We sell charging accessories to drivers and small fleets, and many customers have a blue industrial socket but no wall charger. We want a portable Type 2 charger: a cable with its own control and protection that feeds a car from that socket.

1. Volume 30,000 a year. Direct cost up to €90 with the short lead.
2. 230 V, 50 Hz, single phase, 32 A continuous. The building has a 32 A breaker; fault current is up to 1.5 kA.
3. Supply end to IEC 60309-2, 32 A, 2P+E, 6h: shroud 57.3 mm outside and 49.7 mm inside; pins 6, 6 and 8 mm, 45 mm long, on a 25 mm circle.
4. Car end to IEC 62196-2 Type 2, for single- and three-phase inlets. The inlet's block is 33.5 mm long with bores 29 mm deep; its pins are 6 and 3 mm. The car must lock the connector and recognise a 32 A cable. Earth makes first; the pilot breaks first.
5. Plugging or unplugging either end takes under 80 N.
6. Disconnect both poles at 30 mA AC or 6 mA DC leakage. At most 300 mm of cable between wall plug and protection.
7. At least 1.8 m of free cable to the car. The same parts must also take a 5 m lead.
8. Current is set on the charger with a gloved finger, under 5 N. Volts, amps, time and temperature are shown; the state is visible across a parking bay.
9. The control housing, with cable fittings, fits within 250 × 110 × 70 mm. Total mass with the short lead is under 3.5 kg.
10. Outdoor use, -25 to +40 °C. Controls IP55; both ends IP44 when mated.
11. The control housing survives a car tyre at 2.2 bar. Each cable holds a 200 N pull.
12. Damaged leads can be changed with hand tools.

We mould plastics and rubber, and assemble cables and boards. Regular suppliers do die casting, extrusion, sheet metal, stamping, turning, milling, wire forming, plating, die cutting and potting.

# The design

**Where the protection hangs**

The current settles the copper first. At 32 A, 6 mm² cores run at 5.3 A/mm², so I use 6 mm² for live, neutral and earth, in a 16 mm TPU jacket. The vehicle lead adds a 0.75 mm² pilot core.

The protection must sit within 300 mm of the wall plug. I could build it onto the plug's back. A housing at the 250 mm limit would then stand straight out from the wall, with its centre about 125 mm behind the socket: 1.2 N·m on the socket for every kilogram. Instead the box hangs from the plug on 209 mm of cable. Its weight then pulls at the plug's end, about 87 mm behind the socket, which is 0.85 N·m per kilogram, and a knock on the box swings it instead of levering the pins.

The box needs a power board, 80 × 156 mm, and a display board, 64 × 156 mm. Side by side they take 144 mm, over the 110 mm limit; end to end they take 312 mm, over the 250 mm limit. So I stack them, the power board on the base and the display board under the lid, with 29.8 mm between them for terminals, relays and sensing rings.

For the housing I weigh die-cast aluminium against polycarbonate. At the size limit the surface is about 0.105 m²; 3 mm of aluminium weighs 0.85 kg, a quarter of the allowance, and it would need earthing. Polycarbonate weighs 0.38 kg and insulates. I choose flame-retardant PC for base and lid, 94 × 200 × 60 mm.

Whether the box can do without cooling vents is still open. I estimate 7.5 W lost at full current. Over 0.073 m² of wall, at 4.3 W/m²K, that is 24 K, so the inside air reaches 64 °C on a 40 °C day in the shade. Full sun, about 1 kW/m², can put another 19 W on the dark front, and relays and tracks run hotter than the air. Their temperatures must be worked out with the sun included; if they exceed the parts' ratings, the box needs a sunshade or the current must drop.

**Water, a wheel and a pull**

Leads must be replaceable, so the box can't be welded or potted. Six M3 screws from the back enter brass inserts in the lid. The screws stand inside the seal line, so the silicone gasket has an eye round each one. It is 2.3 mm high and is pressed to 1.8 mm when the rims meet: 22% squeeze, whatever the screw torque.

A sealed box that warms by 24 K gains about 8 kPa. On the key's seal, about 16 mm across, that is 1.6 N, half the force of the key. An ePTFE membrane over a 2 mm hole in the back lets the pressure out.

A tyre at 2.2 bar over the whole 94 × 200 face pushes with 4.1 kN. A plain 3 mm face, held 85 mm apart by the walls, would see about 88 MPa (0.5 × 0.22 × 85² / 3²), more than PC stands, and a thick one moulds badly, so I rib both faces. The lid has fourteen cross ribs and two long ones, 11 mm deep. The floor has twelve cross ribs, four of which rise in the middle to back the power board.

The lid's ribs shape the light bar. A solid guide, 75 mm long and reaching down to the lamps, would cut through seven of them. Mine is a thin bar with eight stems that pass between the ribs.

Each cable is clamped by a glass-filled nylon bridge, whose tooth sinks 2 mm into the jacket. The clamp stands 24 mm above the floor, so 200 N puts 4.8 N·m on its two posts. Alone they would see about 80 MPa, more than PC stands, so webs tie them to the end wall. One clamp design serves both box ends and the handle, which helps the cost.

**Measuring and setting the current**

Both poles must pass through the leakage sensor's ring. Board tracks can't do that, so each pole crosses in a bent 2.8 mm copper wire, 6.2 mm². The live wire's other leg passes through the load sensor. Two relays open both poles; earth is never switched.

The key moves 0.4 mm freely, then 0.25 mm on a 2.6 N switch. With its silicone seal I expect about 3.3 N. A die-cut panel, 0.5 mm thick, covers the edges of window, light guide and key seal.

**Two ends fixed by standards**

The plug's shroud is moulded in blue PA6, with brass pins pressed in from behind. A screwed, rewirable plug would need its own seals and cable grip. I crimp the pins, close the back with a nylon cup, fill it with epoxy and mould a TPU grip over it. The epoxy backs the pins' collars, holds the jacket and keeps the cup from collapsing under moulding pressure. The price is that a damaged plug is replaced with its lead.

At the car, the nose is glass-filled nylon, with openings for the car's bolt. Its contact tubes end 5.5 mm below the rim. With the inlet's block fully in, that leaves 1 mm before the bottom of its 29 mm bores. Tubes usually stop about 8 mm down, so this is a tight choice that the gauge must confirm.

The wired sockets are slit chromium copper, silver-plated, because they must be both springs and conductors. From the tip each has a guide that doesn't grip, 0.5 mm long for earth, 3 mm for power and 9 mm for the pilots, and begins to grip just under 1 mm further in. With centred pins, that makes earth first and parts the pilot first. But the guides are bare metal, under 0.2 mm clear of the pins, so a leaning pin can touch early or part late; if the gauge shows this, the guides must be insulated. A 220 ohm resistor tells the car that this is a 32 A cable.

Three-phase inlets have two more pins. Those ways get unslit sockets with 6.2 mm bores, which clear the pins. They neither spring nor carry current, so cost decides for free-cutting brass.

I could seal the handle with a gasket, but its seam is long and curved, and boot and cap cord cross it. I seal the contact chamber instead: an O-ring on each socket in front, a silicone plug round the cores behind. A shrunk breakout closes the end of the lead. The rest of the handle may get wet and drains through a 2.5 mm hole at its lowest point.

**Making and assembling it**

At 30,000 a year moulds pay for themselves, so housings, clamps, nose and shroud are injection moulded, with draft. Slides form the cable holes and the lock openings. Pins and sockets are turned, terminals stamped, and seals pressed with their flash off the sealing faces. Relays, sensors, display, switch, O-rings, inserts, screws, membrane and breakout are bought.

The plug is crimped, pressed, potted and overmoulded on its lead. The power board gets its terminals, rings and links, and goes into the base. Boot, breakout, wire seal and retainer are threaded onto the vehicle lead before its sockets are crimped; then nose, clamp and shells go on. Both leads enter the box through their sleeves, are clamped and are screwed to the terminals. The lid, with its panel, key and display board, closes last.

**Check against the brief**

1. Cost: not costed; the €90 is to be checked with priced parts and labour before release. Brass blanks, the shared clamp, bent-wire links and the flat panel serve it.
2. 32 A: the power cores and links are 6 mm² or more, but the power board's short tracks have less copper; temperature rise and the 1.5 kA fault are to be tested.
3. Supply end: drawn to the standard. The shroud's bore tapers from 50.2 to 49.2 mm, so it is to be gauged.
4. Car end: 1 mm of end room; fit, locking and contact order are to be gauged.
5. Plugging force: about 60 N estimated at the car end; both ends to be tested.
6. Protection: 209 mm from the plug, of 300 mm allowed, met. The leakage sensor is rated for both limits; tripping is to be tested.
7. Free lead: about 2.07 m against 1.8 m, met. A 5 m lead uses the same ends.
8. Key force and visibility: to be tested. The four readings share one display.
9. Housing: 224.2 mm over the sleeves, 94 mm wide, 60.1 mm thick, within 250 × 110 × 70 mm, met. Mass: to be weighed; the cable is about 0.38 kg/m.
10. IP55, IP44 and the temperature range: to be tested.
11. Tyre: missed, and my main worry. I estimate 41 MPa in the lid and 48 MPa in the floor, with local peaks near yield where the board's ribs step down. A floor that splits under a wheel can bare live parts, so its ribs must be strengthened before release. The 70 mm limit leaves height for deeper ribs; their depth, and how they meet the posts, screw wells and end walls, is still to be worked out, and the model doesn't have them. The 200 N pull is to be tested too.
12. Service: met for the supply lead, missed for the vehicle lead. Six screws open the box, and each lead comes off, with its plug or connector, at its clamp and lugs, but the vehicle lead's pilot core must also unplug from the board. That takes a two-part connector, still to be chosen and given a place on the power board; the model doesn't have it.

design.py (build123d, millimetres) builds the pieces and their assembly, and ends with product, the parts list, where each made piece names the folder of its shop programs. Its other words: bodies: what moves as one, the first standing still; joins: how the copies of a body hold; joints: a tree, each at 0 in the pose drawn; after: joints that move first; stops: copies that meet at the end of a range; followers: pushed along until they touch; cables: drawn only; order: each copy with the way it comes from, and how far; show: about six seconds of the product at work; stands: false if it is held, hung or bolted down; mounted: what a wall, door or bench holds; slack: loose by nature, but captive; along: threaded on before the wire is fixed; in_place: wound, tied or threaded where it sits; yearly: how many are made in a year; spec: the ratings, loads, sizes and flows of such a product; harnesses: wires and cables with their ends, holds and runs, cut to length. Part 1 of 2:

FILE: design.py
"""Portable Type 2 charging cable, 230 V 32 A: CEE plug, control box, vehicle connector."""
from functools import cache
from math import atan2, cos, degrees, hypot, radians, sin, sqrt, tan

from build123d import *


WALL, DRAFT, CABLE = 3, 0.6, 16
JACKET, GRIP_JACKET = 12, 20  # left on past the clamps of box and handle
PILOT_HOLE, SCREW_HOLE, SCREW_BOSS, SCREW_DEPTH = 2.55, 3.2, 6.4, 8.5  # for 2.9 tapping screws
BARREL, BARREL_BORE, BARREL_L = 6, 3.6, 12  # crimp barrel for 6 mm2
LABEL_T, WIRE_D, PILOT_WIRE_D = 0.2, 4.8, 2.4

# Plug, IEC 60309-2, 32 A 2P+E 6h: mouth on z = 0, key and earth toward +x
SHROUD_OUT, SHROUD_IN, SHROUD_WAIST, SHROUD_DEPTH = 57.3, 49.7, 55, 46
KEY_WIDE, KEY_HIGH, KEY_LONG = 6, 5.9, 12.5
PIN_CIRCLE, LINE_PIN, EARTH_PIN, PIN_L = 25, 6, 8, 45
PIN_SHANK, PIN_COLLAR, PIN_BOSS = 2.5, 5, 4  # knurled shank and collar over the pin's diameter, boss over the shank's
PIN_SEAT, PIN_BACK = 53, 55  # faces of the collar
PIN_TURNS = {"PE": 0, "L": -120, "N": -240}  # clockwise on the socket's face, earth beside the key as 6h asks
PINS = {net: (PIN_CIRCLE / 2 * cos(radians(a)), PIN_CIRCLE / 2 * sin(radians(a))) for net, a in PIN_TURNS.items()}
FLANGE_R, FLANGE_Z, FLANGE_TOP, COLLAR_R, COLLAR_TOP, PLUG_L = 34, 49.5, 52.5, 30.5, 55.5, 136
SPIGOT_IN, SPIGOT_TOP, CORE_TOP, JACKET_END = 24.5, 63, 108, 99
SPIGOT = [(28.7, COLLAR_TOP), (28.7, FLANGE_TOP), (26.5, FLANGE_TOP), (26.4, SPIGOT_TOP)]
CORE = [(25.7, SPIGOT_TOP), (24.4, 67), (22.3, 80), (21, 90), (12.7, 104), (12.5, CORE_TOP)]
CORE_LIP = [(SPIGOT_IN - 0.1, SPIGOT_TOP - 2.5), (SPIGOT_IN - 1.7, SPIGOT_TOP - 2.5)]
CORE_INSIDE = [*CORE_LIP, *[(r - 2, z) for r, z in CORE[1:]]]
PLUG_LABEL_Z, PLUG_LABEL_H, PLUG_LABEL_ARC, PLUG_LABEL_R = 28, 21, 56, 1.5

# Control box: back on z = 0, mains end toward +y
BOX_W, BOX_L, BOX_R = 94, 200, 12
BOX_H, SEAM, RIM, GRAIN_DRAFT = 60, 45, 4.4, 2.5
CASE_SCREWS = [(s * x, y) for s in (-1, 1) for x, y in ((38.7, -91.7), (40.2, 0), (38.7, 91.7))]
CASE_SEAT, SCREW_WELL = 39, 6.4
GASKET_W, GASKET_H, GASKET_EYE, GROOVE_W, GROOVE_H, TONGUE_W, TONGUE_H = 1.4, 2.3, 4, 2.2, 2.8, 1.6, 1
ENTRY_Z, ENTRY_D, ENTRY_SEAT, ENTRY_WALL, SLEEVE_D, SLEEVE_L = 27, 20, 98.6, 3.3, 25.5, 13.5
SLEEVE_Y, SLEEVE_LAND, SLEEVE_BORE, BOOT_BORE = 108.5, 9, CABLE - 1, CABLE - 0.5  # lands that seal on the jacket
ENTRIES = {end: Location((0, end * ENTRY_SEAT, ENTRY_Z), (-90 * end, 0, 0)) for end in (1, -1)}
CLAMP_Y, CLAMP_W, CLAMP_BORE, CLAMP_BITE, CLAMP_EAR, CLAMP_SCREWS = 87.5, 8, 14.8, 2, 2, [(-11.5, 0), (11.5, 0)]
CLAMP_POSTS, POST_CORE = [(x, end * CLAMP_Y) for end in (1, -1) for x, _ in CLAMP_SCREWS], 15.5
PANEL_W, PANEL_L, PANEL_R, PANEL_T, PANEL_PLAY = 64, 176, 4, 0.5, 0.3
PANEL_Z, POCKET, LEDGE_Z = BOX_H - PANEL_T, 2, 54.9  # pockets for window, key seal and light guide
SCREEN_W, SCREEN_H, SCREEN_Y, WINDOW_LAP = 36, 24, 51, 3
BUTTON_Y, BUTTON_D, BUTTON_RING, BUTTON_HOLE = 22, 9, 13.5, 14.5
BUTTON_FLANGE, BUTTON_NECK, BUTTON_PLAY, TRAVEL = 22.6, 7.8, 0.4, 0.25
LIP_TOP, LIP_FOOT = -0.4, -1.2  # the key seal's lip, from the panel's underside
RIM_GROOVE_W, RIM_GROOVE_H, RIM_SQUEEZE = 2, 1.5, 0.5  # for the key seal
BAR_Y, BAR_L, BAR_W, BAR_STEM, BAR_LAP = -32, 75, 5, 3, 2
LAMP_PITCH, STEM_L = 9.5, 6
LAMPS = [(0, BAR_Y + LAMP_PITCH * (k - 3.5)) for k in range(8)]
# Ribs that carry a car's wheel on either face of the box
LID_RIBS, RIB_X, RIB_T, RIB_Z, RIB_ROOT = [*[BAR_Y + LAMP_PITCH * k for k in range(-5, 4)], 7.5, 14, 32, 72, 80], 24.5, 2, 46, 0.8
BOARD_RIBS, FLOOR_RIBS, FLOOR_RIB_Z = [-57, -22, 18, 57], [-73, -45, -33, -9.5, 3, 31, 44, 73], 8.5
REAR_LABEL, LABEL_SUNK = (56, 90), 0.4
VENT, VENT_HOLE, VENT_D, VENT_T = (-28, 65), 2, 10, 0.3  # the sealed box breathes through its back, under the earthed logic

# Boards
PCB, POWER_W, POWER_L, POWER_Z, BOARD_NOTCH = 1.6, 80, 156, 11, 7.3
POWER_TOP = POWER_Z + PCB
POWER_SCREWS = [(-35, 73), (9, 73), (-35, -73), (35, -73)]
POLES, TERMINAL_Y = {"L": 9, "N": -6, "PE": -21}, 47
TERMINALS = [(x, end * TERMINAL_Y) for end in (1, -1) for x in POLES.values()]
TERMINAL_W, TERMINAL_L, TERMINAL_H, TERMINAL_T, LUG_T = 9, 13, 10, 1.2, 1
BUSH_HOLE, BUSH_D, BUSH_H = 5.4, 7, 3.2
TAG_W, TAG_L, TAG_PITCH, TAG_HOLE = 2, 3, 5, 2.6
TAGS = [(a * TAG_PITCH / 2, b * (TERMINAL_L - TERMINAL_T) / 2) for a in (-1, 1) for b in (-1, 1)]
LINK_D, LINK_HOLE, LINK_BEND, LINK_TAIL = 2.8, 3.1, 4.5, 3
RING_X, RING_Y = (POLES["L"] + POLES["N"]) / 2, 8
LINK_GAP, LINK_DX, LINK_DY, LINK_H = 4, 8.5, 20, 18
LINK_SPAN = hypot(LINK_DX, LINK_DY)
LINKS = [((RING_X + s * LINK_GAP, RING_Y), (RING_X + s * (LINK_GAP + LINK_DX), RING_Y + LINK_DY)) for s in (1, -1)]
EARTH_X, EARTH_H = -31, 8
EARTH_FEET = [(EARTH_X, s * TERMINAL_Y) for s in (-1, 1)]
LOAD_RING = LINKS[0][1]
LEAK_PINS, LOAD_PINS = [(-18, 2.5 * k - 3.75) for k in range(4)], [(-11, -1.5), (-11, 1.5)]
FRONT_W, FRONT_L, FRONT_TOP, SWITCH_H = 64, 156, 44, 9.5
FRONT_SCREWS = [(x, y) for x in (-RIB_X, RIB_X) for y in (LID_RIBS[1], LID_RIBS[-4], LID_RIBS[-2])]
FRONT_PINS = [(RIB_X, y) for y in (LID_RIBS[2], LID_RIBS[-3])]  # set the display under its window
SCREEN_PINS = [(2.54 * (k - 1.5), 15) for k in range(4)]
LOOM = ["+5V", "GND", "SDA", "SCL", "BAR", "KEY"]

# Nose, IEC 62196-2 type 2 female: shoulder on z = 0, flat toward +y
NOSE_R, NOSE_L, WELL_R, WELL_DEPTH, FLAT = 31.5, 34.5, 25.9, 35.5, 7
FLOOR, TUBE_END = NOSE_L - WELL_DEPTH, NOSE_L - 5.5  # longer than usual, the tubes keep 1 of end room in the 29 deep bores of the inlet's 33.5 long block
TUBE_LIP, TUBE_CONE = 1.3, 1
# Looking into the connector, flat up, the rows read CP PP, N PE L1, L3 L2
POWER_WAYS = {"PE": (0, 0), "L": (16, 0), "N": (-16, 0), "L2": (8, -13.9), "L3": (-8, -13.9)}
PILOT_WAYS = {"CP": (-8, 11.2), "PP": (8, 11.2)}
# Each socket grips behind a plain guide, whose length lets earth make first and the pilot break first
POWER = dict(ways=list(POWER_WAYS.values()), tube=13.8, mouth=7.4, guide=3, bore=5.82, relief=6.2, body=8.4, root=7.1, collar=11, barrel=BARREL, wire=BARREL_BORE)
PILOT = dict(ways=list(PILOT_WAYS.values()), tube=9.3, mouth=4, guide=9, bore=2.88, relief=3.2, body=4.6, root=3.2, collar=6.8, barrel=3.2, wire=1.5)
EARTH = POWER | dict(guide=0.5)
BLANK = POWER | dict(bore=POWER["relief"])  # L2 and L3 have no wires: they seal their ways, and don't grip the pins
SOCKET_TIP = TUBE_END - TUBE_LIP - 0.2
SOCKET_FLOOR, RELIEF_END, SOCKET_LAND, SLIT_W, SLIT_ROOT = 1, 3, 2.7, 0.6, 4.5
LEAD_L, LEAD_ANGLE, ORING_CORD, ORING_GROOVE = 1.2, 12, 1.5, 2
RESISTOR, RESISTOR_D = (-4, 6.5), 3.6
SOCKET_SEAT, SOCKET_BACK, SOCKET_FLOAT, RETAINER_Z = FLOOR - WALL, -6, 0.2, -10
SOCKET_END = SOCKET_BACK - BARREL_L
NECK_R, NECK_L, NECK_PLAY, SKIRT_IN, SKIRT_OUT, SKIRT_END, WIRE_SEAL_T = 28.4, 3.6, 0.15, 23.7, 25.7, -30, 5
NECK_FLAT = FLAT + 0.5
RETAINER_SCREWS = [(-16.3, -9.6), (16.3, -9.6), (0, 12.5)]
LOCK_Z, LOCK_L, LOCK_W = 24, 9, 8
LOCKS = {"+X": (0, WELL_R - 0.5), "-X": (180, WELL_R - 0.5), "+Y": (90, WELL_R - FLAT + 1.5)}  # angle and floor
CAP_H, CAP_WALL, CAP_EYE, EYE_HOLE = 25.5, 1.6, (0, -34.4), 2

# Handle: nose toward +x, parted on z = 0. Rows: x, y, slope, back, belly, half width, fullness of back and belly
HANDLE = [(1, 0, 0, 28, 35, 35, 2.8, 2), (-14, 0, 0, 27.5, 34.5, 34, 2.7, 2), (-28, 0, 0, 26, 33.5, 31.5, 2.6, 2),
          (-42, 0, 3, 24.5, 26, 26.5, 2.5, 2), (-56, 0, 9, 22, 19, 20.5, 2.5, 2.1), (-72, -2, 18, 18.5, 16.5, 17, 2.5, 2.3),
          (-89, -8, 27, 17, 16.5, 15.5, 2.5, 2.5), (-107, -18.5, 34, 17.5, 17.5, 15.5, 2.7, 2.7),
          (-127, -33.5, 40, 18.5, 18.5, 15.5, 3, 3), (-146.5, -50, 40, 18.5, 18.5, 15.5, 3, 3)]
TAIL = Location((-145.5, -49.1, 0), (0, 0, 130))  # the cable leaves along its +y
GRIP_CLAMP = TAIL * Pos(0, -22)
BREAKOUT, FINGER_Z = GRIP_CLAMP * Pos(0, -GRIP_JACKET) * Rot(90, 0, 0), 18  # on the jacket's end; the cores leave along its +z
FINGERS = {"L": (0, -4.5), "N": (0, 4.5), "PE": (-4.5, 0), "CP": (4.5, 0)}
DRAIN, DRAIN_D = TAIL * Pos(-13.8, 0), 2.5  # at the lowest point of the plugged-in handle
NOSE_SEAT = Rot(0, 90, 0)
SHELL_SCREWS = [(-39, -20), (-46, 17.5), *[tuple((TAIL * Pos(x, -11.5)).position)[:2] for x in (-12.7, 12.7)]]
SHELL_SEAT, SHELL_WELL, LAP, SHUT_OFF = 3, 5.9, 1.5, 3
CORD, BOOT_L = Location((-34.5, -29.5, 0), (90, -15, 0)), 12  # the cap's cord leaves along its +z

LEAN = 13.5
BOX = Pos(-76, 381, 157.5) * Rot(90 - LEAN, 0, 0)
PLUG = Pos(-162.5, 256, 131.5) * Rot(-LEAN, 0, 6.5)
NOSE = Pos(146.5, 27, 253.5) * Rot(0, 0, 48) * Rot(54, 0, 0.5)
GRIP = NOSE * NOSE_SEAT.inverse()
CAP = Pos(192, 312, 23.1) * Rot(0, 0, 34) * Rot(46.5, 0, -153.5)
COIL_X, COIL_FRONT, COIL_WIDE, COIL_DEEP, COIL_SPREAD = 33.5, -74, 194, 124, 14

ON = (Align.CENTER, Align.CENTER, Align.MIN)
CUT = Mode.SUBTRACT


def turn(*profile, mode=Mode.ADD):
    """A body of revolution about z from (radius, z) corners."""
    with BuildSketch(Plane.XZ) as half:
        with BuildLine():
            Polyline(*profile, close=True)
        make_face()
    return revolve(half.sketch, Axis.Z, mode=mode)


def pegs(spots, d, z0, z1, draft=0, mode=Mode.ADD):
    """Bosses or holes, d across at z0, that narrow by their draft toward z1."""
    with Locations(*[Location((x, y, z0), (0 if z1 > z0 else 180, 0, 0)) for x, y in spots]):
        high = abs(z1 - z0)
        if draft:
            return Cone(d / 2, d / 2 - high * tan(radians(draft)), high, align=ON, mode=mode)
        return Cylinder(d / 2, high, align=ON, mode=mode)


def pilots(spots, z0, z1):
    """Cored holes for tapping screws."""
    return pegs(spots, PILOT_HOLE, z0, z1, DRAFT, CUT)


def dee(r, z0, z1, draft_angle=0, flat=FLAT, corner=2, mode=Mode.ADD):
    """The Type 2 outline, a circle with a flat, from z0 to z1."""
    with BuildPart() as prism:
        with BuildSketch(Plane.XY.offset(z0)) as outline:
            Circle(r)
            split(bisect_by=Plane.XZ.offset(flat - r))
            fillet(outline.vertices().group_by(Axis.Y)[-1], max(r - 23, corner))
        extrude(amount=z1 - z0)
        if draft_angle:
            draft(prism.faces().filter_by(Axis.Z, reverse=True), Plane.XY.offset(z0), draft_angle if z1 > z0 else -draft_angle)
    return add(prism.part, mode=mode)


def shifted(spots, by):
    return [(x + by[0], y + by[1]) for x, y in spots]


def spigot_slots():
    """Two slots round the shroud's spigot, into which the body is keyed."""
    with BuildPart() as slots:
        with BuildSketch(Plane.XY.offset(COLLAR_TOP + 1)):
            Rectangle(32, 130)
            Circle(SPIGOT_IN + 1, mode=CUT)
        extrude(amount=3)
    return slots.part


def make_plug_shroud():
    out, waist, bore, lean = SHROUD_OUT / 2, SHROUD_WAIST / 2, SHROUD_IN / 2, SHROUD_DEPTH / 2 * tan(radians(DRAFT))
    back = SHROUD_DEPTH + WALL
    with BuildPart() as shroud:
        turn((bore + lean, 0), (out - 0.5, 0), (out, 0.5), (out, 13.5), (waist, 14), (waist, 44), (out - 0.2, 44.5), (out - 0.2, 45.5),
             (waist, 46), (waist, FLANGE_Z - 0.4), (FLANGE_R, FLANGE_Z), (FLANGE_R, FLANGE_TOP), (COLLAR_R, FLANGE_TOP), (COLLAR_R, COLLAR_TOP), *SPIGOT,
             (SPIGOT_IN, SPIGOT_TOP), (SPIGOT_IN, SPIGOT_TOP - 3), (SPIGOT_IN - 0.2, back), (0, back), (0, SHROUD_DEPTH), (bore - lean, SHROUD_DEPTH))
        with BuildSketch(Plane.YZ.offset(waist - 1)):  # key
            with Locations((0, KEY_LONG / 2)):
                Rectangle(KEY_WIDE, KEY_LONG)
        extrude(amount=out + KEY_HIGH - waist + 1)
        fillet(shroud.faces().sort_by(Axis.X)[-1].edges().filter_by(Axis.Z), 2)
        with BuildSketch():  # core in the key
            with Locations((out + 1.5, 0)):
                SlotOverall(5, 2.6)
        extrude(amount=KEY_LONG - 2, taper=1, mode=CUT)
        with BuildSketch(Plane.XY.offset(FLANGE_Z)) as tab:  # catch for the socket's lid
            Polygon((-30, 13), (-40, 3.5), (-40, -3.5), (-30, -13), align=None)
            fillet(tab.vertices().group_by(Axis.X)[0], 3)
        extrude(amount=FLANGE_TOP - FLANGE_Z)
        add(spigot_slots(), mode=CUT)
        for net, spot in PINS.items():
            shank = (EARTH_PIN if net == "PE" else LINE_PIN) + PIN_SHANK
            pegs([spot], shank + PIN_BOSS, back, PIN_SEAT, 2)
            pegs([spot], shank - 0.08, SHROUD_DEPTH, PIN_SEAT, mode=CUT)
    return shroud.part


def pin_profile(d):
    r, shank, collar, tip, end = d / 2, (d + PIN_SHANK) / 2, (d + PIN_COLLAR) / 2, SHROUD_DEPTH - PIN_L, PIN_BACK + BARREL_L
    return [(r - 0.8, tip), (r, tip + 2), (r, SHROUD_DEPTH), (shank - 0.3, SHROUD_DEPTH), (shank, SHROUD_DEPTH + 0.6), (shank, PIN_SEAT),
            (collar, PIN_SEAT), (collar, PIN_BACK), (BARREL / 2, PIN_BACK), (BARREL / 2, end)]


def make_pin(d):
    profile = pin_profile(d)
    tip, end = profile[0][1], profile[-1][1]
    with BuildPart() as pin:
        turn((0, tip), *profile, (0, end))
        pegs([(0, 0)], BARREL_BORE, end, PIN_BACK + 2, mode=CUT)
    return pin.part


def make_line_pin():
    return make_pin(LINE_PIN)


def make_earth_pin():
    return make_pin(EARTH_PIN)


def make_plug_core():
    """A cup for the potting, which is poured in beside the jacket."""
    with BuildPart() as core:
        turn((CORE_LIP[0][0], SPIGOT_TOP), *CORE, *CORE_INSIDE[::-1])
    return core.part


def make_plug_potting():
    """Backs the pins' collars, anchors cores and jacket, and bears the pressure of the overmould."""
    floor, crimp, fork = SHROUD_DEPTH + WALL, PIN_BACK + BARREL_L, JACKET_END - 10
    with BuildPart() as wire:
        with BuildLine(Plane.XZ):
            Spline((PIN_CIRCLE / 2, crimp), (2.2, fork), tangents=((0, 1), (-0.42, 0.9)))
        with BuildSketch(Plane((PIN_CIRCLE / 2, 0, crimp))):
            Circle(WIRE_D / 2 + 0.3)
        sweep()
    with BuildPart() as potting:
        turn((0, floor), (SPIGOT_IN - 0.2, floor), (SPIGOT_IN, SPIGOT_TOP - 3), *CORE_INSIDE,
             (CABLE / 2, CORE_TOP), (CABLE / 2, JACKET_END), (5.5, JACKET_END), (5.5, fork - 2), (0, fork - 2))
        for net, spot in PINS.items():
            d = EARTH_PIN if net == "PE" else LINE_PIN
            pegs([spot], d + PIN_SHANK + PIN_BOSS, floor, PIN_SEAT, 2, CUT)
            pegs([spot], d + PIN_COLLAR, PIN_SEAT, PIN_BACK, mode=CUT)
            pegs([spot], BARREL, PIN_BACK, crimp, mode=CUT)
            add(wire.part.rotate(Axis.Z, PIN_TURNS[net]), mode=CUT)
    return potting.part


def plug_outside():
    neck = 13
    with BuildPart() as outside:
        with BuildSketch(Plane.XZ):
            with BuildLine():
                Spline((30, COLLAR_TOP), (29.3, 66), (27, 78), (26, 90), (21, 100), (15.3, 108), (neck, 119), tangents=((0, 1), (0, 1)))
                Polyline((neck, 119), (neck, PLUG_L), (0, PLUG_L), (0, COLLAR_TOP), (30, COLLAR_TOP))
            make_face()
        revolve(axis=Axis.Z)
        for z in (122.5, 127, 131.5):  # flex grooves
            turn((neck - 1.5, z), (neck, z), (neck, z + 1.6), (neck - 1.5, z + 1.6), mode=CUT)
        with BuildSketch(Plane.XZ):  # lug
            Polygon((-17, 101.5), (-41, 101.5), (-41, 93), (-25, 79.5), align=None)
        extrude(amount=2.5, both=True)
        with BuildSketch(Plane.YZ):  # thumb hollows
            Polygon((30, 62), (30, 79.5), (25, 79.5), align=None)
            mirror(about=Plane.YZ)
        extrude(amount=20, both=True, mode=CUT)
        with BuildSketch(Plane.XZ.offset(21)):  # grip pads
            with Locations((0, 84.5)):
                Rectangle(20, 13.5)
        mirror(extrude(amount=6, taper=5), Plane.XZ)
    return outside.part


def make_plug_body():
    with BuildPart() as inserts:
        turn((0, FLANGE_TOP), *SPIGOT[2:], *CORE, (CABLE / 2, CORE_TOP), (CABLE / 2, PLUG_L), (0, PLUG_L))
        add(spigot_slots(), mode=CUT)
    with BuildPart() as body:
        add(plug_outside())
        pegs([(0, 0)], 2 * SPIGOT[0][0], FLANGE_TOP, COLLAR_TOP)
        add(inserts.part, mode=CUT)
    return body.part


def make_plug_label():
    with BuildPart() as label:
        with BuildSketch(Plane.XZ.rotated((0, 0, -90 - PLUG_LABEL_ARC / 2))):
            with Locations((SHROUD_WAIST / 2 + LABEL_T / 2, PLUG_LABEL_Z)):
                Rectangle(LABEL_T, PLUG_LABEL_H)
        revolve(axis=Axis.Z, revolution_arc=PLUG_LABEL_ARC)
        fillet(label.edges().sort_by(SortBy.LENGTH)[:4], PLUG_LABEL_R)
    return label.part


def tub(inset, to, lean, edge):
    """The box's outline from the seam to a floor, drafted, with that edge rounded."""
    with BuildPart() as shape:
        with BuildSketch(Plane.XY.offset(SEAM)):
            RectangleRounded(BOX_W - 2 * inset, BOX_L - 2 * inset, BOX_R - inset)
        extrude(amount=to - SEAM)
        draft(shape.faces().filter_by(Axis.Z, reverse=True), Plane.XY.offset(SEAM), lean if to > SEAM else -lean)
        fillet(shape.edges().group_by(Axis.Z)[-1 if to > SEAM else 0], edge)
    return shape.part


def seal_line(wide, z):
    """A band along the rim, with an eye round each case screw."""
    with BuildSketch(Plane.XY.offset(z)) as band:
        for grow, mode in ((wide, Mode.ADD), (-wide, CUT)):
            RectangleRounded(BOX_W - RIM + grow, BOX_L - RIM + grow, BOX_R + (grow - RIM) / 2, mode=mode)
        with Locations(*CASE_SCREWS):
            Circle(GASKET_EYE + wide / 2)
            Circle(GASKET_EYE - wide / 2, mode=CUT)
    return band.sketch


def cradle(floor):
    """Two bosses and a saddle for a cable along y."""
    with BuildPart() as seat:
        with BuildSketch():
            Rectangle(2 * CLAMP_SCREWS[1][0], 2)
        extrude(amount=floor)
        draft(seat.faces().filter_by(Axis.Y), Plane.XY, DRAFT)
        pegs(CLAMP_SCREWS, SCREW_BOSS, CLAMP_EAR, floor, -DRAFT)
        Cylinder(CABLE / 2 + 0.1, CLAMP_W, rotation=(90, 0, 0), mode=CUT)
    return seat.part


def cable_entry(end):
    """The hole and the square seat for a sleeve."""
    with BuildPart() as entry:
        pegs([(0, 0)], SLEEVE_D + 0.5, 0, 30)
        pegs([(0, 0)], ENTRY_D, 0, -ENTRY_WALL - 1, DRAFT)
    return entry.part.moved(ENTRIES[end])


def make_base():
    with BuildPart() as base:
        with BuildSketch(Plane.XY.offset(WALL)):  # ribs under the board
            with Locations(*[(-4, y) for y in BOARD_RIBS]):
                Rectangle(48, RIB_T)
        extrude(amount=POWER_Z - WALL, taper=1)
        with BuildSketch(Plane.XY.offset(WALL)):
            with Locations(*[(0, y) for y in BOARD_RIBS + FLOOR_RIBS]):
                Rectangle(BOX_W, RIB_T)
        extrude(amount=FLOOR_RIB_Z - WALL, taper=1)
        with BuildSketch(Plane.XY.offset(ENTRY_Z)):  # webs that lead cable pull from the clamp posts into the end walls
            with GridLocations(25.4, 2 * CLAMP_Y + 11, 2, 2):
                Rectangle(1.6, 8)
        extrude(amount=WALL - ENTRY_Z, taper=-DRAFT)
        outside = tub(0, 0, GRAIN_DRAFT, 8)
        pegs(CASE_SCREWS, 12.4, SEAM, 0, -DRAFT)
        add(tub(1, 1, GRAIN_DRAFT, 7), mode=Mode.INTERSECT)
        add(outside - tub(RIM, WALL, DRAFT, 5))
        pegs(CASE_SCREWS, SCREW_WELL, CASE_SEAT, 0, -DRAFT, CUT)
        pegs(CASE_SCREWS, 3.4, SEAM, CASE_SEAT, mode=CUT)
        extrude(seal_line(GROOVE_W, SEAM), -GROOVE_H, mode=CUT)
        pegs(POWER_SCREWS, SCREW_BOSS, POWER_Z, WALL, -1)
        pilots(POWER_SCREWS, POWER_Z, POWER_Z - SCREW_DEPTH)
        for end in (1, -1):
            add(cradle(WALL - ENTRY_Z).moved(Pos(0, end * CLAMP_Y, ENTRY_Z)))
            add(cable_entry(end), mode=CUT)
        pilots(CLAMP_POSTS, ENTRY_Z + CLAMP_EAR, POST_CORE + 2.5)
        pegs(CLAMP_POSTS, 3.6, POST_CORE, 0, -DRAFT, CUT)
        pegs([VENT], VENT_HOLE, WALL, 0, -DRAFT, CUT)
        with BuildSketch():  # recess for the label
            RectangleRounded(REAR_LABEL[0] + 1, REAR_LABEL[1] + 1, PANEL_R)
        extrude(amount=LABEL_SUNK, mode=CUT)
    return base.part


def make_lid():
    ceiling = BOX_H - WALL
    inside = tub(RIM - 0.8, ceiling, DRAFT, 7)
    with BuildPart() as room:  # rounded cells between the ribs
        add(inside.split(Plane.XY.offset(RIB_Z)))
        for spots, size in (([(0, y) for y in LID_RIBS], (BOX_W, RIB_T)), ([(-RIB_X, 0), (RIB_X, 0)], (RIB_T, BOX_L))):
            with BuildSketch(Plane.XY.offset(ceiling)):
                with Locations(*spots):
                    Rectangle(*size)
            extrude(amount=SEAM - ceiling, taper=DRAFT, mode=CUT)
        pegs(FRONT_SCREWS, SCREW_BOSS, FRONT_TOP, ceiling, -1, CUT)
        flanks = room.faces().filter_by(lambda face: abs(face.normal_at().Z) < 0.1 and face.bounding_box().max.Z > ceiling - 1)
        fillet(flanks.edges().filter_by_position(Axis.Z, RIB_Z + 0.1, BOX_H), RIB_ROOT)
        add(inside.split(Plane.XY.offset(RIB_Z), Keep.BOTTOM))
    with BuildPart() as lid:
        pegs(CASE_SCREWS, 10, SEAM, BOX_H, -DRAFT)
        add(tub(1, BOX_H - 1, GRAIN_DRAFT, 9.5), mode=Mode.INTERSECT)
        add(tub(0, BOX_H, GRAIN_DRAFT, 10.5) - room.part)
        extrude(seal_line(TONGUE_W, SEAM), -TONGUE_H)
        pegs(CASE_SCREWS, 4, SEAM, SEAM + 10, DRAFT, CUT)  # for heat-set inserts
        pegs(FRONT_SCREWS, SCREW_BOSS, FRONT_TOP, RIB_Z, -1)
        pilots(FRONT_SCREWS, FRONT_TOP, ceiling)
        pegs(FRONT_PINS, 3, RIB_Z, FRONT_TOP - 2 * PCB, 2)
        with BuildSketch(Plane.XY.offset(BOX_H)):
            RectangleRounded(PANEL_W + 2 * PANEL_PLAY, PANEL_L + 2 * PANEL_PLAY, PANEL_R + PANEL_PLAY)
        extrude(amount=-PANEL_T, mode=CUT)
        extrude(openings(ceiling, WINDOW_LAP + 2, BUTTON_FLANGE + 4, BAR_LAP + 2), LEDGE_Z - ceiling)
        extrude(openings(PANEL_Z, WINDOW_LAP + 0.2, BUTTON_FLANGE, BAR_LAP + 0.2), -POCKET, mode=CUT)
        pegs([(BAR_W / 2 + BAR_LAP - 1, BAR_Y)], 4.5, PANEL_Z, PANEL_Z - POCKET, mode=CUT)  # room for the light guide's gate
        with BuildSketch(Plane((0, BUTTON_Y, PANEL_Z - POCKET))):
            Circle(BUTTON_FLANGE / 2)
            Circle(BUTTON_FLANGE / 2 - RIM_GROOVE_W, mode=CUT)
        extrude(amount=-RIM_GROOVE_H, mode=CUT)
        extrude(openings(PANEL_Z, 0.5, BUTTON_D + 0.5, 0.2, LAMPS, STEM_L, BAR_STEM), LEDGE_Z - PANEL_Z, mode=CUT)
    return lid.part


def openings(z, round_screen, button, round_bar, bars=((0, BAR_Y),), long=BAR_L, wide=BAR_W):
    """Screen, button and light bar (or its stems), each with a margin."""
    with BuildSketch(Plane.XY.offset(z)) as holes:
        with Locations((0, SCREEN_Y)):
            RectangleRounded(SCREEN_W + 2 * round_screen, SCREEN_H + 2 * round_screen, 0.8)
        with Locations((0, BUTTON_Y)):
            Circle(button / 2)
        with Locations(*bars):
            SlotOverall(long + 2 * round_bar, wide + 2 * round_bar, rotation=90)
    return holes.sketch


def make_gasket():
    with BuildPart() as gasket:
        extrude(seal_line(GASKET_W, 0), GASKET_H)
    return gasket.part


def plate(wide, long, corner, thick):
    with BuildSketch() as outline:
        RectangleRounded(wide, long, corner)
    return extrude(outline.sketch, thick)


def make_panel():
    with BuildPart() as panel:
        plate(PANEL_W, PANEL_L, PANEL_R, PANEL_T)
        extrude(openings(0, 0, BUTTON_HOLE, PANEL_PLAY), PANEL_T, mode=CUT)
    return panel.part


def make_window():
    with BuildPart() as window:
        plate(SCREEN_W + 2 * WINDOW_LAP, SCREEN_H + 2 * WINDOW_LAP, 1, POCKET)
    return window.part


def make_rear_label():
    with BuildPart() as label:
        plate(*REAR_LABEL, PANEL_R, LABEL_T)
    return label.part


def make_vent():
    with BuildPart() as vent:
        pegs([(0, 0)], VENT_D, 0, VENT_T)
    return vent.part


def make_light_guide():
    with BuildPart() as guide:
        for wide, high in ((BAR_W, PANEL_T + 0.1), (BAR_W + 2 * BAR_LAP, -POCKET)):
            with BuildSketch():
                SlotOverall(BAR_L - BAR_W + wide, wide, rotation=90)
            extrude(amount=high)
        with BuildSketch(Plane((0, -BAR_Y, -POCKET))):  # a stem down to each lamp, between the lid's ribs
            with Locations(*LAMPS):
                SlotOverall(STEM_L, BAR_STEM, rotation=90)
        extrude(amount=RIB_Z + 1 - PANEL_Z + POCKET, taper=1)
    return guide.part


def make_key():
    foot, neck, roof = FRONT_TOP + SWITCH_H + BUTTON_PLAY, BUTTON_NECK / 2, BOX_H - 1.6
    with BuildPart() as key:
        pegs([(0, 0)], BUTTON_D + 3, foot, LEDGE_Z)  # stop flange
        pegs([(0, 0)], BUTTON_D, LEDGE_Z, BOX_H, DRAFT)
        fillet(key.edges().sort_by(Axis.Z)[-1], 0.4)
        turn(*shifted([(neck, LIP_TOP), (BUTTON_D, LIP_TOP), (BUTTON_D, LIP_FOOT), (neck, LIP_FOOT)], (0, PANEL_Z)), mode=CUT)
        turn((1.2, foot), (2.8, foot), (2.7, roof), (1.3, roof), mode=CUT)
    return key.part


def make_key_seal():
    """A ring that sits in the key's groove, on a web that springs it back; the rim is squeezed into the lid's groove."""
    lip, bore, ring, rim = BUTTON_NECK / 2 - 0.3, BUTTON_D / 2 - 0.1, BUTTON_RING / 2, (BUTTON_FLANGE + RIM_SQUEEZE) / 2
    web, foot = rim - RIM_GROOVE_W - RIM_SQUEEZE, 0.5 - POCKET - RIM_GROOVE_H
    with BuildPart() as seal:
        turn((lip, LIP_FOOT), (ring, LIP_FOOT), (ring, PANEL_T), (bore, PANEL_T), (bore, LIP_TOP), (lip, LIP_TOP))
        turn((ring, LIP_FOOT), (rim, LIP_FOOT), (rim, LIP_FOOT + 0.55), (ring, LIP_FOOT + 0.55))
        turn((web, foot), (rim, foot), (rim, -0.2), (web, -0.2))  # with room to bulge above and below
    return seal.part


def make_sleeve():
    """The bore is clear of the jacket but for one land in the free nose; flange and barb pinch the wall."""
    land, clear, neck, rim, barb = SLEEVE_BORE / 2, CABLE / 2 + 0.4, ENTRY_D / 2 + 0.25, SLEEVE_D / 2, 0.4 - ENTRY_WALL
    with BuildPart() as sleeve:
        turn((clear + 0.15, barb - 2.5), (neck - 0.5, barb - 2.5), (neck + 0.8, barb - 0.8), (neck + 0.8, barb), (neck, barb),
             (neck, 0), (rim, 0), (rim, 8), (rim - 0.6, 8.6), (10, 8.6), (10, SLEEVE_L), (clear - 0.2, SLEEVE_L),
             (land, SLEEVE_LAND + 2.5), (land, SLEEVE_LAND), (clear, SLEEVE_LAND - 3))
    return sleeve.part


def make_cable_clamp():
    with BuildPart() as clamp:
        with BuildSketch(Plane.XY.offset(CLAMP_EAR)):
            RectangleRounded(2 * CLAMP_SCREWS[1][0] + 6, CLAMP_W, 2)
        extrude(amount=WALL)
        with Locations((0, 0, 3.1)):
            Cylinder(8.7, CLAMP_W, rotation=(90, 0, 0))
        split(bisect_by=Plane.XY.offset(CLAMP_EAR))
        with BuildSketch(Plane.XY.offset(CLAMP_EAR)):
            Rectangle(40, CLAMP_W - 0.1)
        extrude(amount=10, taper=1, mode=Mode.INTERSECT)
        Cylinder(CLAMP_BORE / 2, CLAMP_W, rotation=(90, 0, 0), mode=CUT)
        with BuildSketch(Plane.XY.offset(CABLE / 2 - CLAMP_BITE)):  # tooth that sinks into the jacket, opposite the saddle
            Rectangle(10, 1.6)
        extrude(amount=CLAMP_BITE)
        pegs(CLAMP_SCREWS, SCREW_HOLE, 0, 10, mode=CUT)
    return clamp.part


def make_power_board():
    with BuildPart() as board:
        Box(POWER_W, POWER_L, PCB, align=ON)
        for spots, d in ((CASE_SCREWS, 2 * BOARD_NOTCH), (POWER_SCREWS, SCREW_HOLE), ([*LINKS[0], *LINKS[1], *EARTH_FEET], LINK_HOLE),
                         ([tag for spot in TERMINALS for tag in shifted(TAGS, spot)], TAG_HOLE),
                         (shifted(LEAK_PINS, (RING_X, RING_Y)) + shifted(LOAD_PINS, LOAD_RING), 1)):
            pegs(spots, d, 0, PCB, mode=CUT)
    return board.part


def make_display_board():
    with BuildPart() as board:
        Box(FRONT_W, FRONT_L, PCB, align=ON)
        pegs(FRONT_SCREWS + FRONT_PINS, SCREW_HOLE, 0, PCB, mode=CUT)
        pegs(shifted(SCREEN_PINS, (0, SCREEN_Y)), 1, 0, PCB, mode=CUT)
    return board.part


def make_terminal():
    with BuildPart() as terminal:
        for inset, mode in ((0, Mode.ADD), (TERMINAL_T, CUT)):
            with BuildSketch(Plane.YZ) as arch:
                with Locations((0, -TAG_L)):
                    Rectangle(TERMINAL_L - 2 * inset, TAG_L + TERMINAL_H - inset, align=(Align.CENTER, Align.MIN))
                fillet(arch.vertices().group_by(Axis.Y)[-1], 2 * TERMINAL_T - inset)
            extrude(amount=TERMINAL_W / 2, both=True, mode=mode)
        with Locations(*[(x, 0, -TAG_L) for x in (-TAG_PITCH, 0, TAG_PITCH)]):
            Box(TAG_PITCH - TAG_W, TERMINAL_L, TAG_L, align=ON, mode=CUT)
        Hole(BUSH_HOLE / 2)
    return terminal.part


def make_bush():
    with BuildPart() as bush:
        pegs([(0, 0)], BUSH_D, 0, -BUSH_H)
        pegs([(0, 0)], BUSH_HOLE, 0, TERMINAL_T)
        Hole(2)
    return bush.part


def make_link(span, high):
    with BuildPart() as link:
        with BuildLine(Plane.XZ):
            FilletPolyline((0, -LINK_TAIL), (0, high), (span, high), (span, -LINK_TAIL), radius=LINK_BEND)
        with BuildSketch(Plane.XY.offset(-LINK_TAIL)):
            Circle(LINK_D / 2)
        sweep()
    return link.part


def make_sensing_link():
    return make_link(LINK_SPAN, LINK_H)


def make_earth_link():
    return make_link(2 * TERMINAL_Y, EARTH_H)


def make_sensor(d, window, pins):
    with BuildPart() as sensor:
        with BuildSketch():
            Circle(d / 2)
            Rectangle(1.5 - pins[0][0], 2 * pins[-1][1] + 4, align=(Align.MAX, Align.CENTER))
            Circle(window / 2, mode=CUT)
        extrude(amount=12)
        pegs(pins, 0.8, 0, -LINK_TAIL)
    return sensor.part


def make_display():
    with BuildPart() as display:
        Box(SCREEN_W + 8, SCREEN_H + 10, 9, align=ON)
        pegs(SCREEN_PINS, 0.8, 0, -LINK_TAIL)
    return display.part


def make_switch_body():
    with BuildPart() as body:
        Box(6, 6, 3.5, align=ON)
        with GridLocations(1, 4.5, 1, 2):
            Box(9, 0.7, 0.3, align=ON)
        pegs([(0, 0)], 3.7, 2.2, 3.5, mode=CUT)
    return body.part


def make_switch_button():
    with BuildPart() as button:
        pegs([(0, 0)], 3.5, 2.7, SWITCH_H)
    return button.part


def lock_window(angle, floor):
    """Where the car's bolt enters the nose."""
    with BuildPart() as window:
        with BuildSketch(Plane((floor, 0, LOCK_Z), (0, 1, 0), (1, 0, 0))):
            Rectangle(LOCK_W, LOCK_L)
        extrude(amount=NOSE_R, taper=-1)
    return window.part.rotate(Axis.Z, angle)


def make_nose():
    with BuildPart() as nose:
        dee(NOSE_R, 0, NOSE_L, DRAFT)
        chamfer(nose.edges().group_by(Axis.Z)[-1], 1)
        dee(NECK_R, 0, -NECK_L, flat=NECK_FLAT)
        dee(NECK_R + 2, -NECK_L, SOCKET_BACK, flat=NECK_FLAT, corner=11)  # flange that the shells catch all round
        dee(SKIRT_OUT, SKIRT_END, SOCKET_BACK, -DRAFT)
        dee(SKIRT_IN, SKIRT_END, SKIRT_END + WIRE_SEAL_T, DRAFT, mode=CUT)
        dee(SKIRT_IN - 1, SKIRT_END, SOCKET_SEAT, DRAFT, mode=CUT)
        dee(WELL_R, FLOOR, NOSE_L, -DRAFT, mode=CUT)
        pegs(RETAINER_SCREWS, SCREW_BOSS, RETAINER_Z, SOCKET_SEAT, -1)
        pegs([(-19, -11.2), (19, -11.2)], 5, RETAINER_Z, SOCKET_SEAT, -1)  # ties the bosses to the skirt
        for kind in (POWER, PILOT):
            ways = kind["ways"]
            pegs(ways, kind["tube"] + 0.3, FLOOR, TUBE_END, DRAFT)
            pegs(ways, kind["tube"], SOCKET_SEAT, SOCKET_SEAT - 3)  # creepage barriers
            pegs(ways, kind["collar"] + 0.4, SOCKET_SEAT, SOCKET_SEAT - 3, mode=CUT)
            pegs(ways, kind["body"] + 0.5, TUBE_END - TUBE_LIP, SOCKET_SEAT, -DRAFT, CUT)
            pegs(ways, kind["body"] + 1.5, SOCKET_SEAT, SOCKET_SEAT + 1, 25, CUT)  # lead-in for the O-ring
            pegs(ways, kind["mouth"], TUBE_END - TUBE_LIP, TUBE_END, mode=CUT)
            pegs(ways, kind["mouth"], TUBE_END - TUBE_CONE, TUBE_END, -45, CUT)
        pilots(RETAINER_SCREWS, RETAINER_Z, FLOOR - 1.8)
        add([lock_window(*lock) for lock in LOCKS.values()], mode=CUT)
    return nose.part


def make_socket(kind):
    body, root, collar, barrel, bore = (kind[k] / 2 for k in ("body", "root", "collar", "barrel", "bore"))
    tip, lead_in = SOCKET_TIP, SOCKET_TIP - kind["guide"]
    with BuildPart() as socket:
        turn((0, tip), (body, tip), (body, SOCKET_SEAT), (collar, SOCKET_SEAT), (collar, SOCKET_BACK),
             (barrel, SOCKET_BACK), (barrel, SOCKET_END), (0, SOCKET_END))
        with Locations((0, 0, tip)):
            CounterSinkHole(bore, body - 0.4, tip - SOCKET_FLOOR, 90)
        pegs([(0, 0)], kind["wire"], SOCKET_END, SOCKET_BACK - 2, mode=CUT)
        turn(*shifted([(root, 0), (collar, 0), (collar, ORING_GROOVE), (root, ORING_GROOVE)], (0, SOCKET_SEAT)), mode=CUT)
        if kind is not BLANK:
            guide = bore + LEAD_L * tan(radians(LEAD_ANGLE))
            turn((0, tip), (guide, tip), (guide, lead_in), (bore, lead_in - LEAD_L), (0, lead_in - LEAD_L), mode=CUT)
            pegs([(0, 0)], kind["relief"], lead_in - SOCKET_LAND, RELIEF_END, mode=CUT)
            with Locations(*[Location((0, 0, SLIT_ROOT), (0, 0, angle)) for angle in (0, 90)]):
                Box(2 * collar, SLIT_W, tip - SLIT_ROOT, align=ON, mode=CUT)
    return socket.part


def make_blank_socket():
    return make_socket(BLANK)


def make_power_socket():
    return make_socket(POWER)


def make_earth_socket():
    return make_socket(EARTH)


def make_pilot_socket():
    return make_socket(PILOT)


def make_retainer():
    with BuildPart() as retainer:
        dee(SKIRT_IN - 1.8, RETAINER_Z, RETAINER_Z - WALL, flat=FLAT - 0.3)
        for kind in (POWER, PILOT):
            pegs(kind["ways"], kind["collar"] - 0.2, RETAINER_Z, SOCKET_BACK - SOCKET_FLOAT, 1)
            pegs(kind["ways"], kind["barrel"] + 0.3, SOCKET_BACK, RETAINER_Z - WALL, -1, CUT)
        pegs(RETAINER_SCREWS, SCREW_HOLE, RETAINER_Z, RETAINER_Z - WALL, mode=CUT)
        pegs([RESISTOR], RESISTOR_D + 0.2, RETAINER_Z, RETAINER_Z - WALL, mode=CUT)
    return retainer.part


def make_wire_seal():
    with BuildPart() as seal:
        dee(SKIRT_IN - 0.4, SKIRT_END, SKIRT_END + WIRE_SEAL_T)
        dee(SKIRT_IN + 0.8, SKIRT_END + 1.5, SKIRT_END + WIRE_SEAL_T - 1.5)  # lip
        pegs(POWER["ways"][:3], 3.8, SKIRT_END, 0, mode=CUT)
        pegs([PILOT_WAYS["CP"]], 1.7, SKIRT_END, 0, mode=CUT)
    return seal.part


def make_o_ring(bore):
    with BuildPart() as ring:
        Torus((bore + ORING_CORD) / 2, ORING_CORD / 2)
    return ring.part


def make_resistor():
    with BuildPart() as resistor:
        pegs([(0, 0)], RESISTOR_D, RETAINER_Z, SOCKET_END)
    return resistor.part


def make_breakout():
    """Shrunk onto the jacket's end and each core, so that no water enters the lead."""
    bore, crotch = CABLE / 2, FINGER_Z - 3
    with BuildPart() as breakout:
        turn((bore, -12), (bore + 1.2, -12), (bore + 1.2, crotch + 1.5), (0, crotch + 1.5), (0, crotch), (bore, crotch))
        for net, spot in FINGERS.items():
            d = PILOT_WIRE_D if net == "CP" else WIRE_D
            pegs([spot], d + 2, crotch, FINGER_Z + 5)
            pegs([spot], d, crotch, FINGER_Z + 5, mode=CUT)
    return breakout.part


def handle_section(row, inset):
    x, y, slope, back, belly, wide, *full = row
    quarter = lambda high, n: [((high - inset) * cos(radians(a)) ** (2 / n), (wide - inset) * sin(radians(a)) ** (2 / n)) for a in (20, 45, 70)]
    points = [(back - inset, -0.5), *quarter(back, full[0]), (0, wide - inset), *[(-h, z) for h, z in quarter(belly, full[1])[::-1]], (inset - belly, -0.5)]
    across = Plane((x, y, 0), (-sin(radians(slope)), cos(radians(slope)), 0), (cos(radians(slope)), sin(radians(slope)), 0))
    with BuildSketch(across) as section:
        with BuildLine():
            ends = [Vector(-0.04, way) * points[k][1] for way, k in ((1, 1), (-1, -2))]
            add(Edge.make_spline([Vector(p) for p in points], ends, parameters=list(range(len(points))), scale=False))
            Line(points[-1], points[0])
        make_face()
    return section.sketch


def doubled(rows):
    """The rows with one more, on a smooth curve, between each two."""
    ends = [[2 * p - q for p, q in zip(a, b)] for a, b in (rows[:2], rows[:-3:-1])]
    run = [ends[0], *rows, ends[1]]
    between = [[(9 * (b + c) - a - d) / 16 for a, b, c, d in zip(*run[k:k + 4])] for k in range(len(rows) - 1)]
    return [row for pair in zip(rows, between) for row in pair] + [rows[-1]]


@cache
def handle_half(inset):
    """Half of the handle as a solid, that far under its skin."""
    with BuildPart() as half:
        loft([handle_section(row, inset) for row in doubled(HANDLE)])
        split(bisect_by=Plane.XY)
        lean = -tan(radians(DRAFT))
        split(bisect_by=Plane((-inset - NECK_PLAY, 0, 0), z_dir=(-1, 0, lean)))
        split(bisect_by=Plane(TAIL * Plane((0, -inset, 0), z_dir=(0, -1, lean)).location))
        if not inset:
            for end, radius in ((0, 2), (-1, 1.2)):
                fillet(half.faces().filter_by(GeomType.PLANE).sort_by(Axis.X)[end].edges().filter_by(GeomType.BSPLINE).sort_by(Axis.Z)[-1], radius)
    return half.part


def handle_outline(inset):
    return handle_half(inset).faces().filter_by(Plane.XY)[0]


def shell_seat(r, z0, z1, flat=FLAT):
    """Room for a Type 2 outline in the shells; its flat leans from the parting."""
    lean = tan(radians(SHUT_OFF))
    ridge = r - flat + lean * (sqrt(r ** 2 - (r - flat) ** 2) - 2)
    with BuildSketch(Plane.XY.offset(z0)) as outline:
        Polygon((0, ridge), (-2 * r, ridge - 2 * r * lean), (0, -4 * r), (2 * r, ridge - 2 * r * lean), align=None)
        Circle(r, mode=Mode.INTERSECT)
    return extrude(outline.sketch, z1 - z0, (0, 0, 1))


@cache
def handle_shell(boss):
    """What both shells have in common."""
    with BuildPart() as nose_room:
        shell_seat(NECK_R + NECK_PLAY, 1, -NECK_L, NECK_FLAT)
        shell_seat(SKIRT_OUT + 0.3, SOCKET_BACK, SKIRT_END)
        shell_seat(SKIRT_IN - 2.5, SKIRT_END, SKIRT_END - 3)
    with BuildPart() as shell:
        with BuildSketch():  # ribs round the nose's skirt and behind the wire seal
            with Locations((SKIRT_END + 8, 0), (SKIRT_END - 1.2, 0)):
                Rectangle(1.6, 80)
        extrude(amount=40, taper=-DRAFT)
        pegs(SHELL_SCREWS, boss, 0, 40, -DRAFT)
        add(handle_half(WALL / 2), mode=Mode.INTERSECT)
        with Locations(CORD):
            Cone(4, 1.5, 3.2, 180, align=(Align.CENTER, Align.MIN, Align.MIN))
        add(handle_half(0) - handle_half(WALL))
        add(nose_room.part.moved(NOSE_SEAT), mode=CUT)
        for place, d in ((TAIL, ENTRY_D), (DRAIN, DRAIN_D)):
            with Locations(place):
                Cylinder(d / 2, 2 * WALL + 2, rotation=(90, 0, 0), mode=CUT)
        with BuildSketch():  # sunk panel on the back
            with BuildLine():
                ThreePointArc((-4, 13.5), (-35, 15), (-72, 19.5))
                Polyline((-72, 19.5), (-72, 40), (-4, 40), (-4, 13.5))
            make_face()
        add(extrude(amount=40, both=True, mode=Mode.PRIVATE) - handle_half(0.4), mode=CUT)
        with Locations(CORD):  # the cord is knotted behind this hole
            Cylinder(EYE_HOLE / 2, 8, mode=CUT)
    return shell.part


def make_near_shell():
    with BuildPart() as shell:
        add(handle_shell(SCREW_BOSS + 0.6))
        extrude(handle_outline(1.7) - handle_outline(WALL - 0.1), LAP, (0, 0, -1))
        for place, d in ((TAIL, ENTRY_D), (DRAIN, DRAIN_D)):
            with Locations(place):
                Box(d, 2 * WALL + 2, LAP, align=(Align.CENTER, Align.CENTER, Align.MAX), mode=CUT)
        with Locations(CORD):
            Box(EYE_HOLE, LAP, 8, align=(Align.CENTER, Align.MAX, Align.CENTER), mode=CUT)
        Box(2 * NECK_L, 80, LAP, align=(Align.CENTER, Align.CENTER, Align.MAX), mode=CUT)
        add(cradle(-16).moved(GRIP_CLAMP * Rot(0, 180, 0)) - (extrude(handle_outline(0), 20, (0, 0, 1), mode=Mode.PRIVATE) - handle_half(WALL / 2)))
        pilots([tuple((GRIP_CLAMP * Pos(*s)).position)[:2] for s in CLAMP_SCREWS], -CLAMP_EAR, 11)
        for spot, depth in zip(SHELL_SCREWS, (15, 16, 10.5, 10.5)):
            pilots([spot], 0, depth)
    return shell.part


def make_far_shell():
    with BuildPart() as shell:
        add(handle_shell(SHELL_WELL + 3))
        extrude(handle_outline(WALL / 2) - handle_outline(WALL + 0.3), LAP + 0.2, (0, 0, 1), mode=CUT)
        pegs(SHELL_SCREWS, SHELL_WELL, SHELL_SEAT, 40, -DRAFT, CUT)
        pegs(SHELL_SCREWS, SCREW_HOLE, 0, SHELL_SEAT, mode=CUT)
        mirror(about=Plane.XY, mode=Mode.REPLACE)
    return shell.part

def make_boot():
    bore, neck = BOOT_BORE / 2, ENTRY_D / 2 + 0.25
    with BuildPart() as boot:
        turn((bore, -5.3), (11.5, -5.3), (11.5, -3.3), (neck, -3.3), (neck, 0), (12.3, 0), (11.8, 4), (10.6, 4), (10.6, 5.2), (11.5, 5.2),
             (10.9, 8), (9.7, 8), (9.7, 9.2), (10.5, 9.2), (9.6, BOOT_L), (bore, BOOT_L))
    return boot.part


def make_cap():
    bore, bead = NOSE_R - 0.3, CAP_H - 5.5
    with BuildPart() as cap:
        dee(bore + CAP_WALL + 0.8, 0, 2.4)  # rim to pull it by
        fillet(cap.edges().filter_by(Plane.XY), 0.7)
        dee(bore + CAP_WALL, 2.4, CAP_H)
        pegs([CAP_EYE], 5.5, CAP_H, CAP_H - 2.5)
        pegs([CAP_EYE], EYE_HOLE, CAP_H, CAP_H - 2.5, mode=CUT)
        dee(bore, CAP_WALL, bead, -DRAFT, mode=CUT)
        dee(NOSE_R - 0.55, bead, CAP_H, mode=CUT)  # only this bead grips the nose
        dee(NOSE_R - 0.1, bead + 1.5, CAP_H, -1, mode=CUT)  # lead-in
    return cap.part


def make_screw(d, length, head, high, point):
    with BuildPart() as screw:
        turn((0, -length), (d / 2 - point / 2, -length), (d / 2, point - length), (d / 2, 0), (head / 2, 0), (head / 2, high / 2), (head * 0.3, high), (0, high))
        with Locations(Pos(0, 0, high), Location((0, 0, high), (0, 0, 90))):
            Box(head / 2, d / 5, high, mode=CUT)
    return screw.part


def make_ring(outside, bore, high):
    with BuildPart() as ring:
        pegs([(0, 0)], outside, 0, high)
        Hole(bore / 2)
    return ring.part


def at(place, *point):
    return list((place * Pos(*point)).position)


def way(place, *direction):
    return list(((place * Pos(*direction)).position - place.position).normalized())


def coiled(angle):
    turns, across, back = angle / 360, sin(radians(angle)), (1 + cos(radians(angle))) / 2
    return [COIL_X + COIL_WIDE / 2 * across, COIL_FRONT + (COIL_DEEP + COIL_SPREAD * turns) * back, CABLE * (3.5 - turns - across / 6)]


def copies(name, first, last):
    return [f"{name}-{k}" for k in range(first, last + 1)]


def put(names, place, direction, travel):
    return {"put": [names] if isinstance(names, str) else names, "from": way(place, *direction), "travel": travel}


def made(material, finish, *names):
    return {name: {"folder": name.lower().replace(" ", "_"), "material": material, "finish": finish} for name in names}


def lead(name, side, after, kind, far_ends, far_holds, far_runs, tails, far_wires=()):
    """A lead from its ring lugs at the mains (1) or car (2) side of the box to the contacts at its far end."""
    end = 3 - 2 * side
    on_axis = lambda y: {"at": at(BOX, 0, end * y, ENTRY_Z), "along": way(BOX, 0, end, 0), **IN_BOX}
    ends = {"box": {"by": "strip", **on_axis(CLAMP_Y - JACKET)}, **far_ends}
    for k, (net, x) in enumerate(POLES.items(), 3 * side - 2):  # lugs to DIN 46234 4-6
        ends[f"lug{net}"] = {"on": f"Terminal-{k}", "by": "ring M4", "at": at(BOX, x, end * TERMINAL_Y, POWER_TOP + TERMINAL_H),
                             "out": way(BOX, -x, end * 32, 0), "row": way(BOX, *UP), **IN_BOX}
    return {"name": name, "after": after, "ends": ends,
            "holds": {"clamp": {"by": f"Cable clamp-{side}", **on_axis(CLAMP_Y)}, "sleeve": {"by": f"Sleeve-{side}", **on_axis(SLEEVE_Y)}, **far_holds},
            "runs": [["box", JACKET, "clamp", SLEEVE_Y - CLAMP_Y, "sleeve"], *far_runs,
                     *[run for net, (near, *far) in tails.items() for run in ({"via": [f"lug{net}", near, "box"], **COVERS.get(net, {})}, ["far", *far, net])]],
            "cables": [{"kind": kind, "d": CABLE, "from": "box", "to": "far", "cores": [[net, net, net, *CORES[net]] for net in tails]}],
            "wires": [[net, a, b, *CORES[net]] for net in tails for a, b in ((f"lug{net}.1", f"box.{net}"), (f"far.{net}", f"{net}.1"))] + list(far_wires)}


if __name__ == "__main__":
    line_pin, sleeve, clamp, terminal, link = make_line_pin(), make_sleeve(), make_cable_clamp(), make_terminal(), make_sensing_link()
    power_socket, pilot_socket, insert, washer = make_power_socket(), make_pilot_socket(), make_ring(4, 3, -5), make_ring(7.6, 4.1, 0.9)
    tapping, clamp_screw, bush = make_screw(2.9, 9.5, 5.5, 2.4, 2.3), make_screw(2.9, 13, 5.5, 2.4, 2.3), make_bush()
    case_screw, lug_screw = make_screw(3, 12, 5.6, 2.4, 0.5), make_screw(4, 8, 8, 3.1, 0.6)
    blank_socket, power_ring, pilot_ring = make_blank_socket(), make_o_ring(7), make_o_ring(3)
    over = Rot(0, 180, 0)
    clamps = [BOX * Pos(0, CLAMP_Y, ENTRY_Z), BOX * Pos(0, -CLAMP_Y, ENTRY_Z), GRIP * GRIP_CLAMP * over]
    lugs = [BOX * Pos(x, y, POWER_TOP + TERMINAL_H + LUG_T) for x, y in TERMINALS]
    assembly = Compound(children=[
        BOX * make_base(),  # Base-1
        BOX * make_lid(),  # Lid-1
        BOX * Pos(0, 0, SEAM - GROOVE_H) * make_gasket(),  # Gasket-1
        *[BOX * Pos(x, y, SEAM) * over * insert for x, y in CASE_SCREWS],  # Insert
        *[BOX * Pos(x, y, CASE_SEAT) * over * case_screw for x, y in CASE_SCREWS],  # Case screw
        BOX * Pos(0, 0, LABEL_SUNK - LABEL_T) * make_rear_label(),  # Rear label-1
        BOX * Pos(*VENT, WALL) * make_vent(),  # Vent membrane-1
        *[BOX * entry * sleeve for entry in ENTRIES.values()],  # Sleeve
        *[place * clamp for place in clamps],  # Cable clamp
        *[place * Pos(x, y, CLAMP_EAR + WALL) * clamp_screw for place in clamps for x, y in CLAMP_SCREWS],  # Clamp screw
        BOX * Pos(0, 0, POWER_Z) * make_power_board(),  # Power board-1
        *[BOX * Pos(x, y, POWER_TOP) * tapping for x, y in POWER_SCREWS],  # Board screw
        *[BOX * Pos(x, y, POWER_TOP) * terminal for x, y in TERMINALS],  # Terminal
        *[BOX * Pos(x, y, POWER_TOP + TERMINAL_H - TERMINAL_T) * bush for x, y in TERMINALS],  # Terminal nut
        *[place * washer for place in lugs],  # Lock washer
        *[place * Pos(0, 0, 0.9) * lug_screw for place in lugs],  # Terminal screw
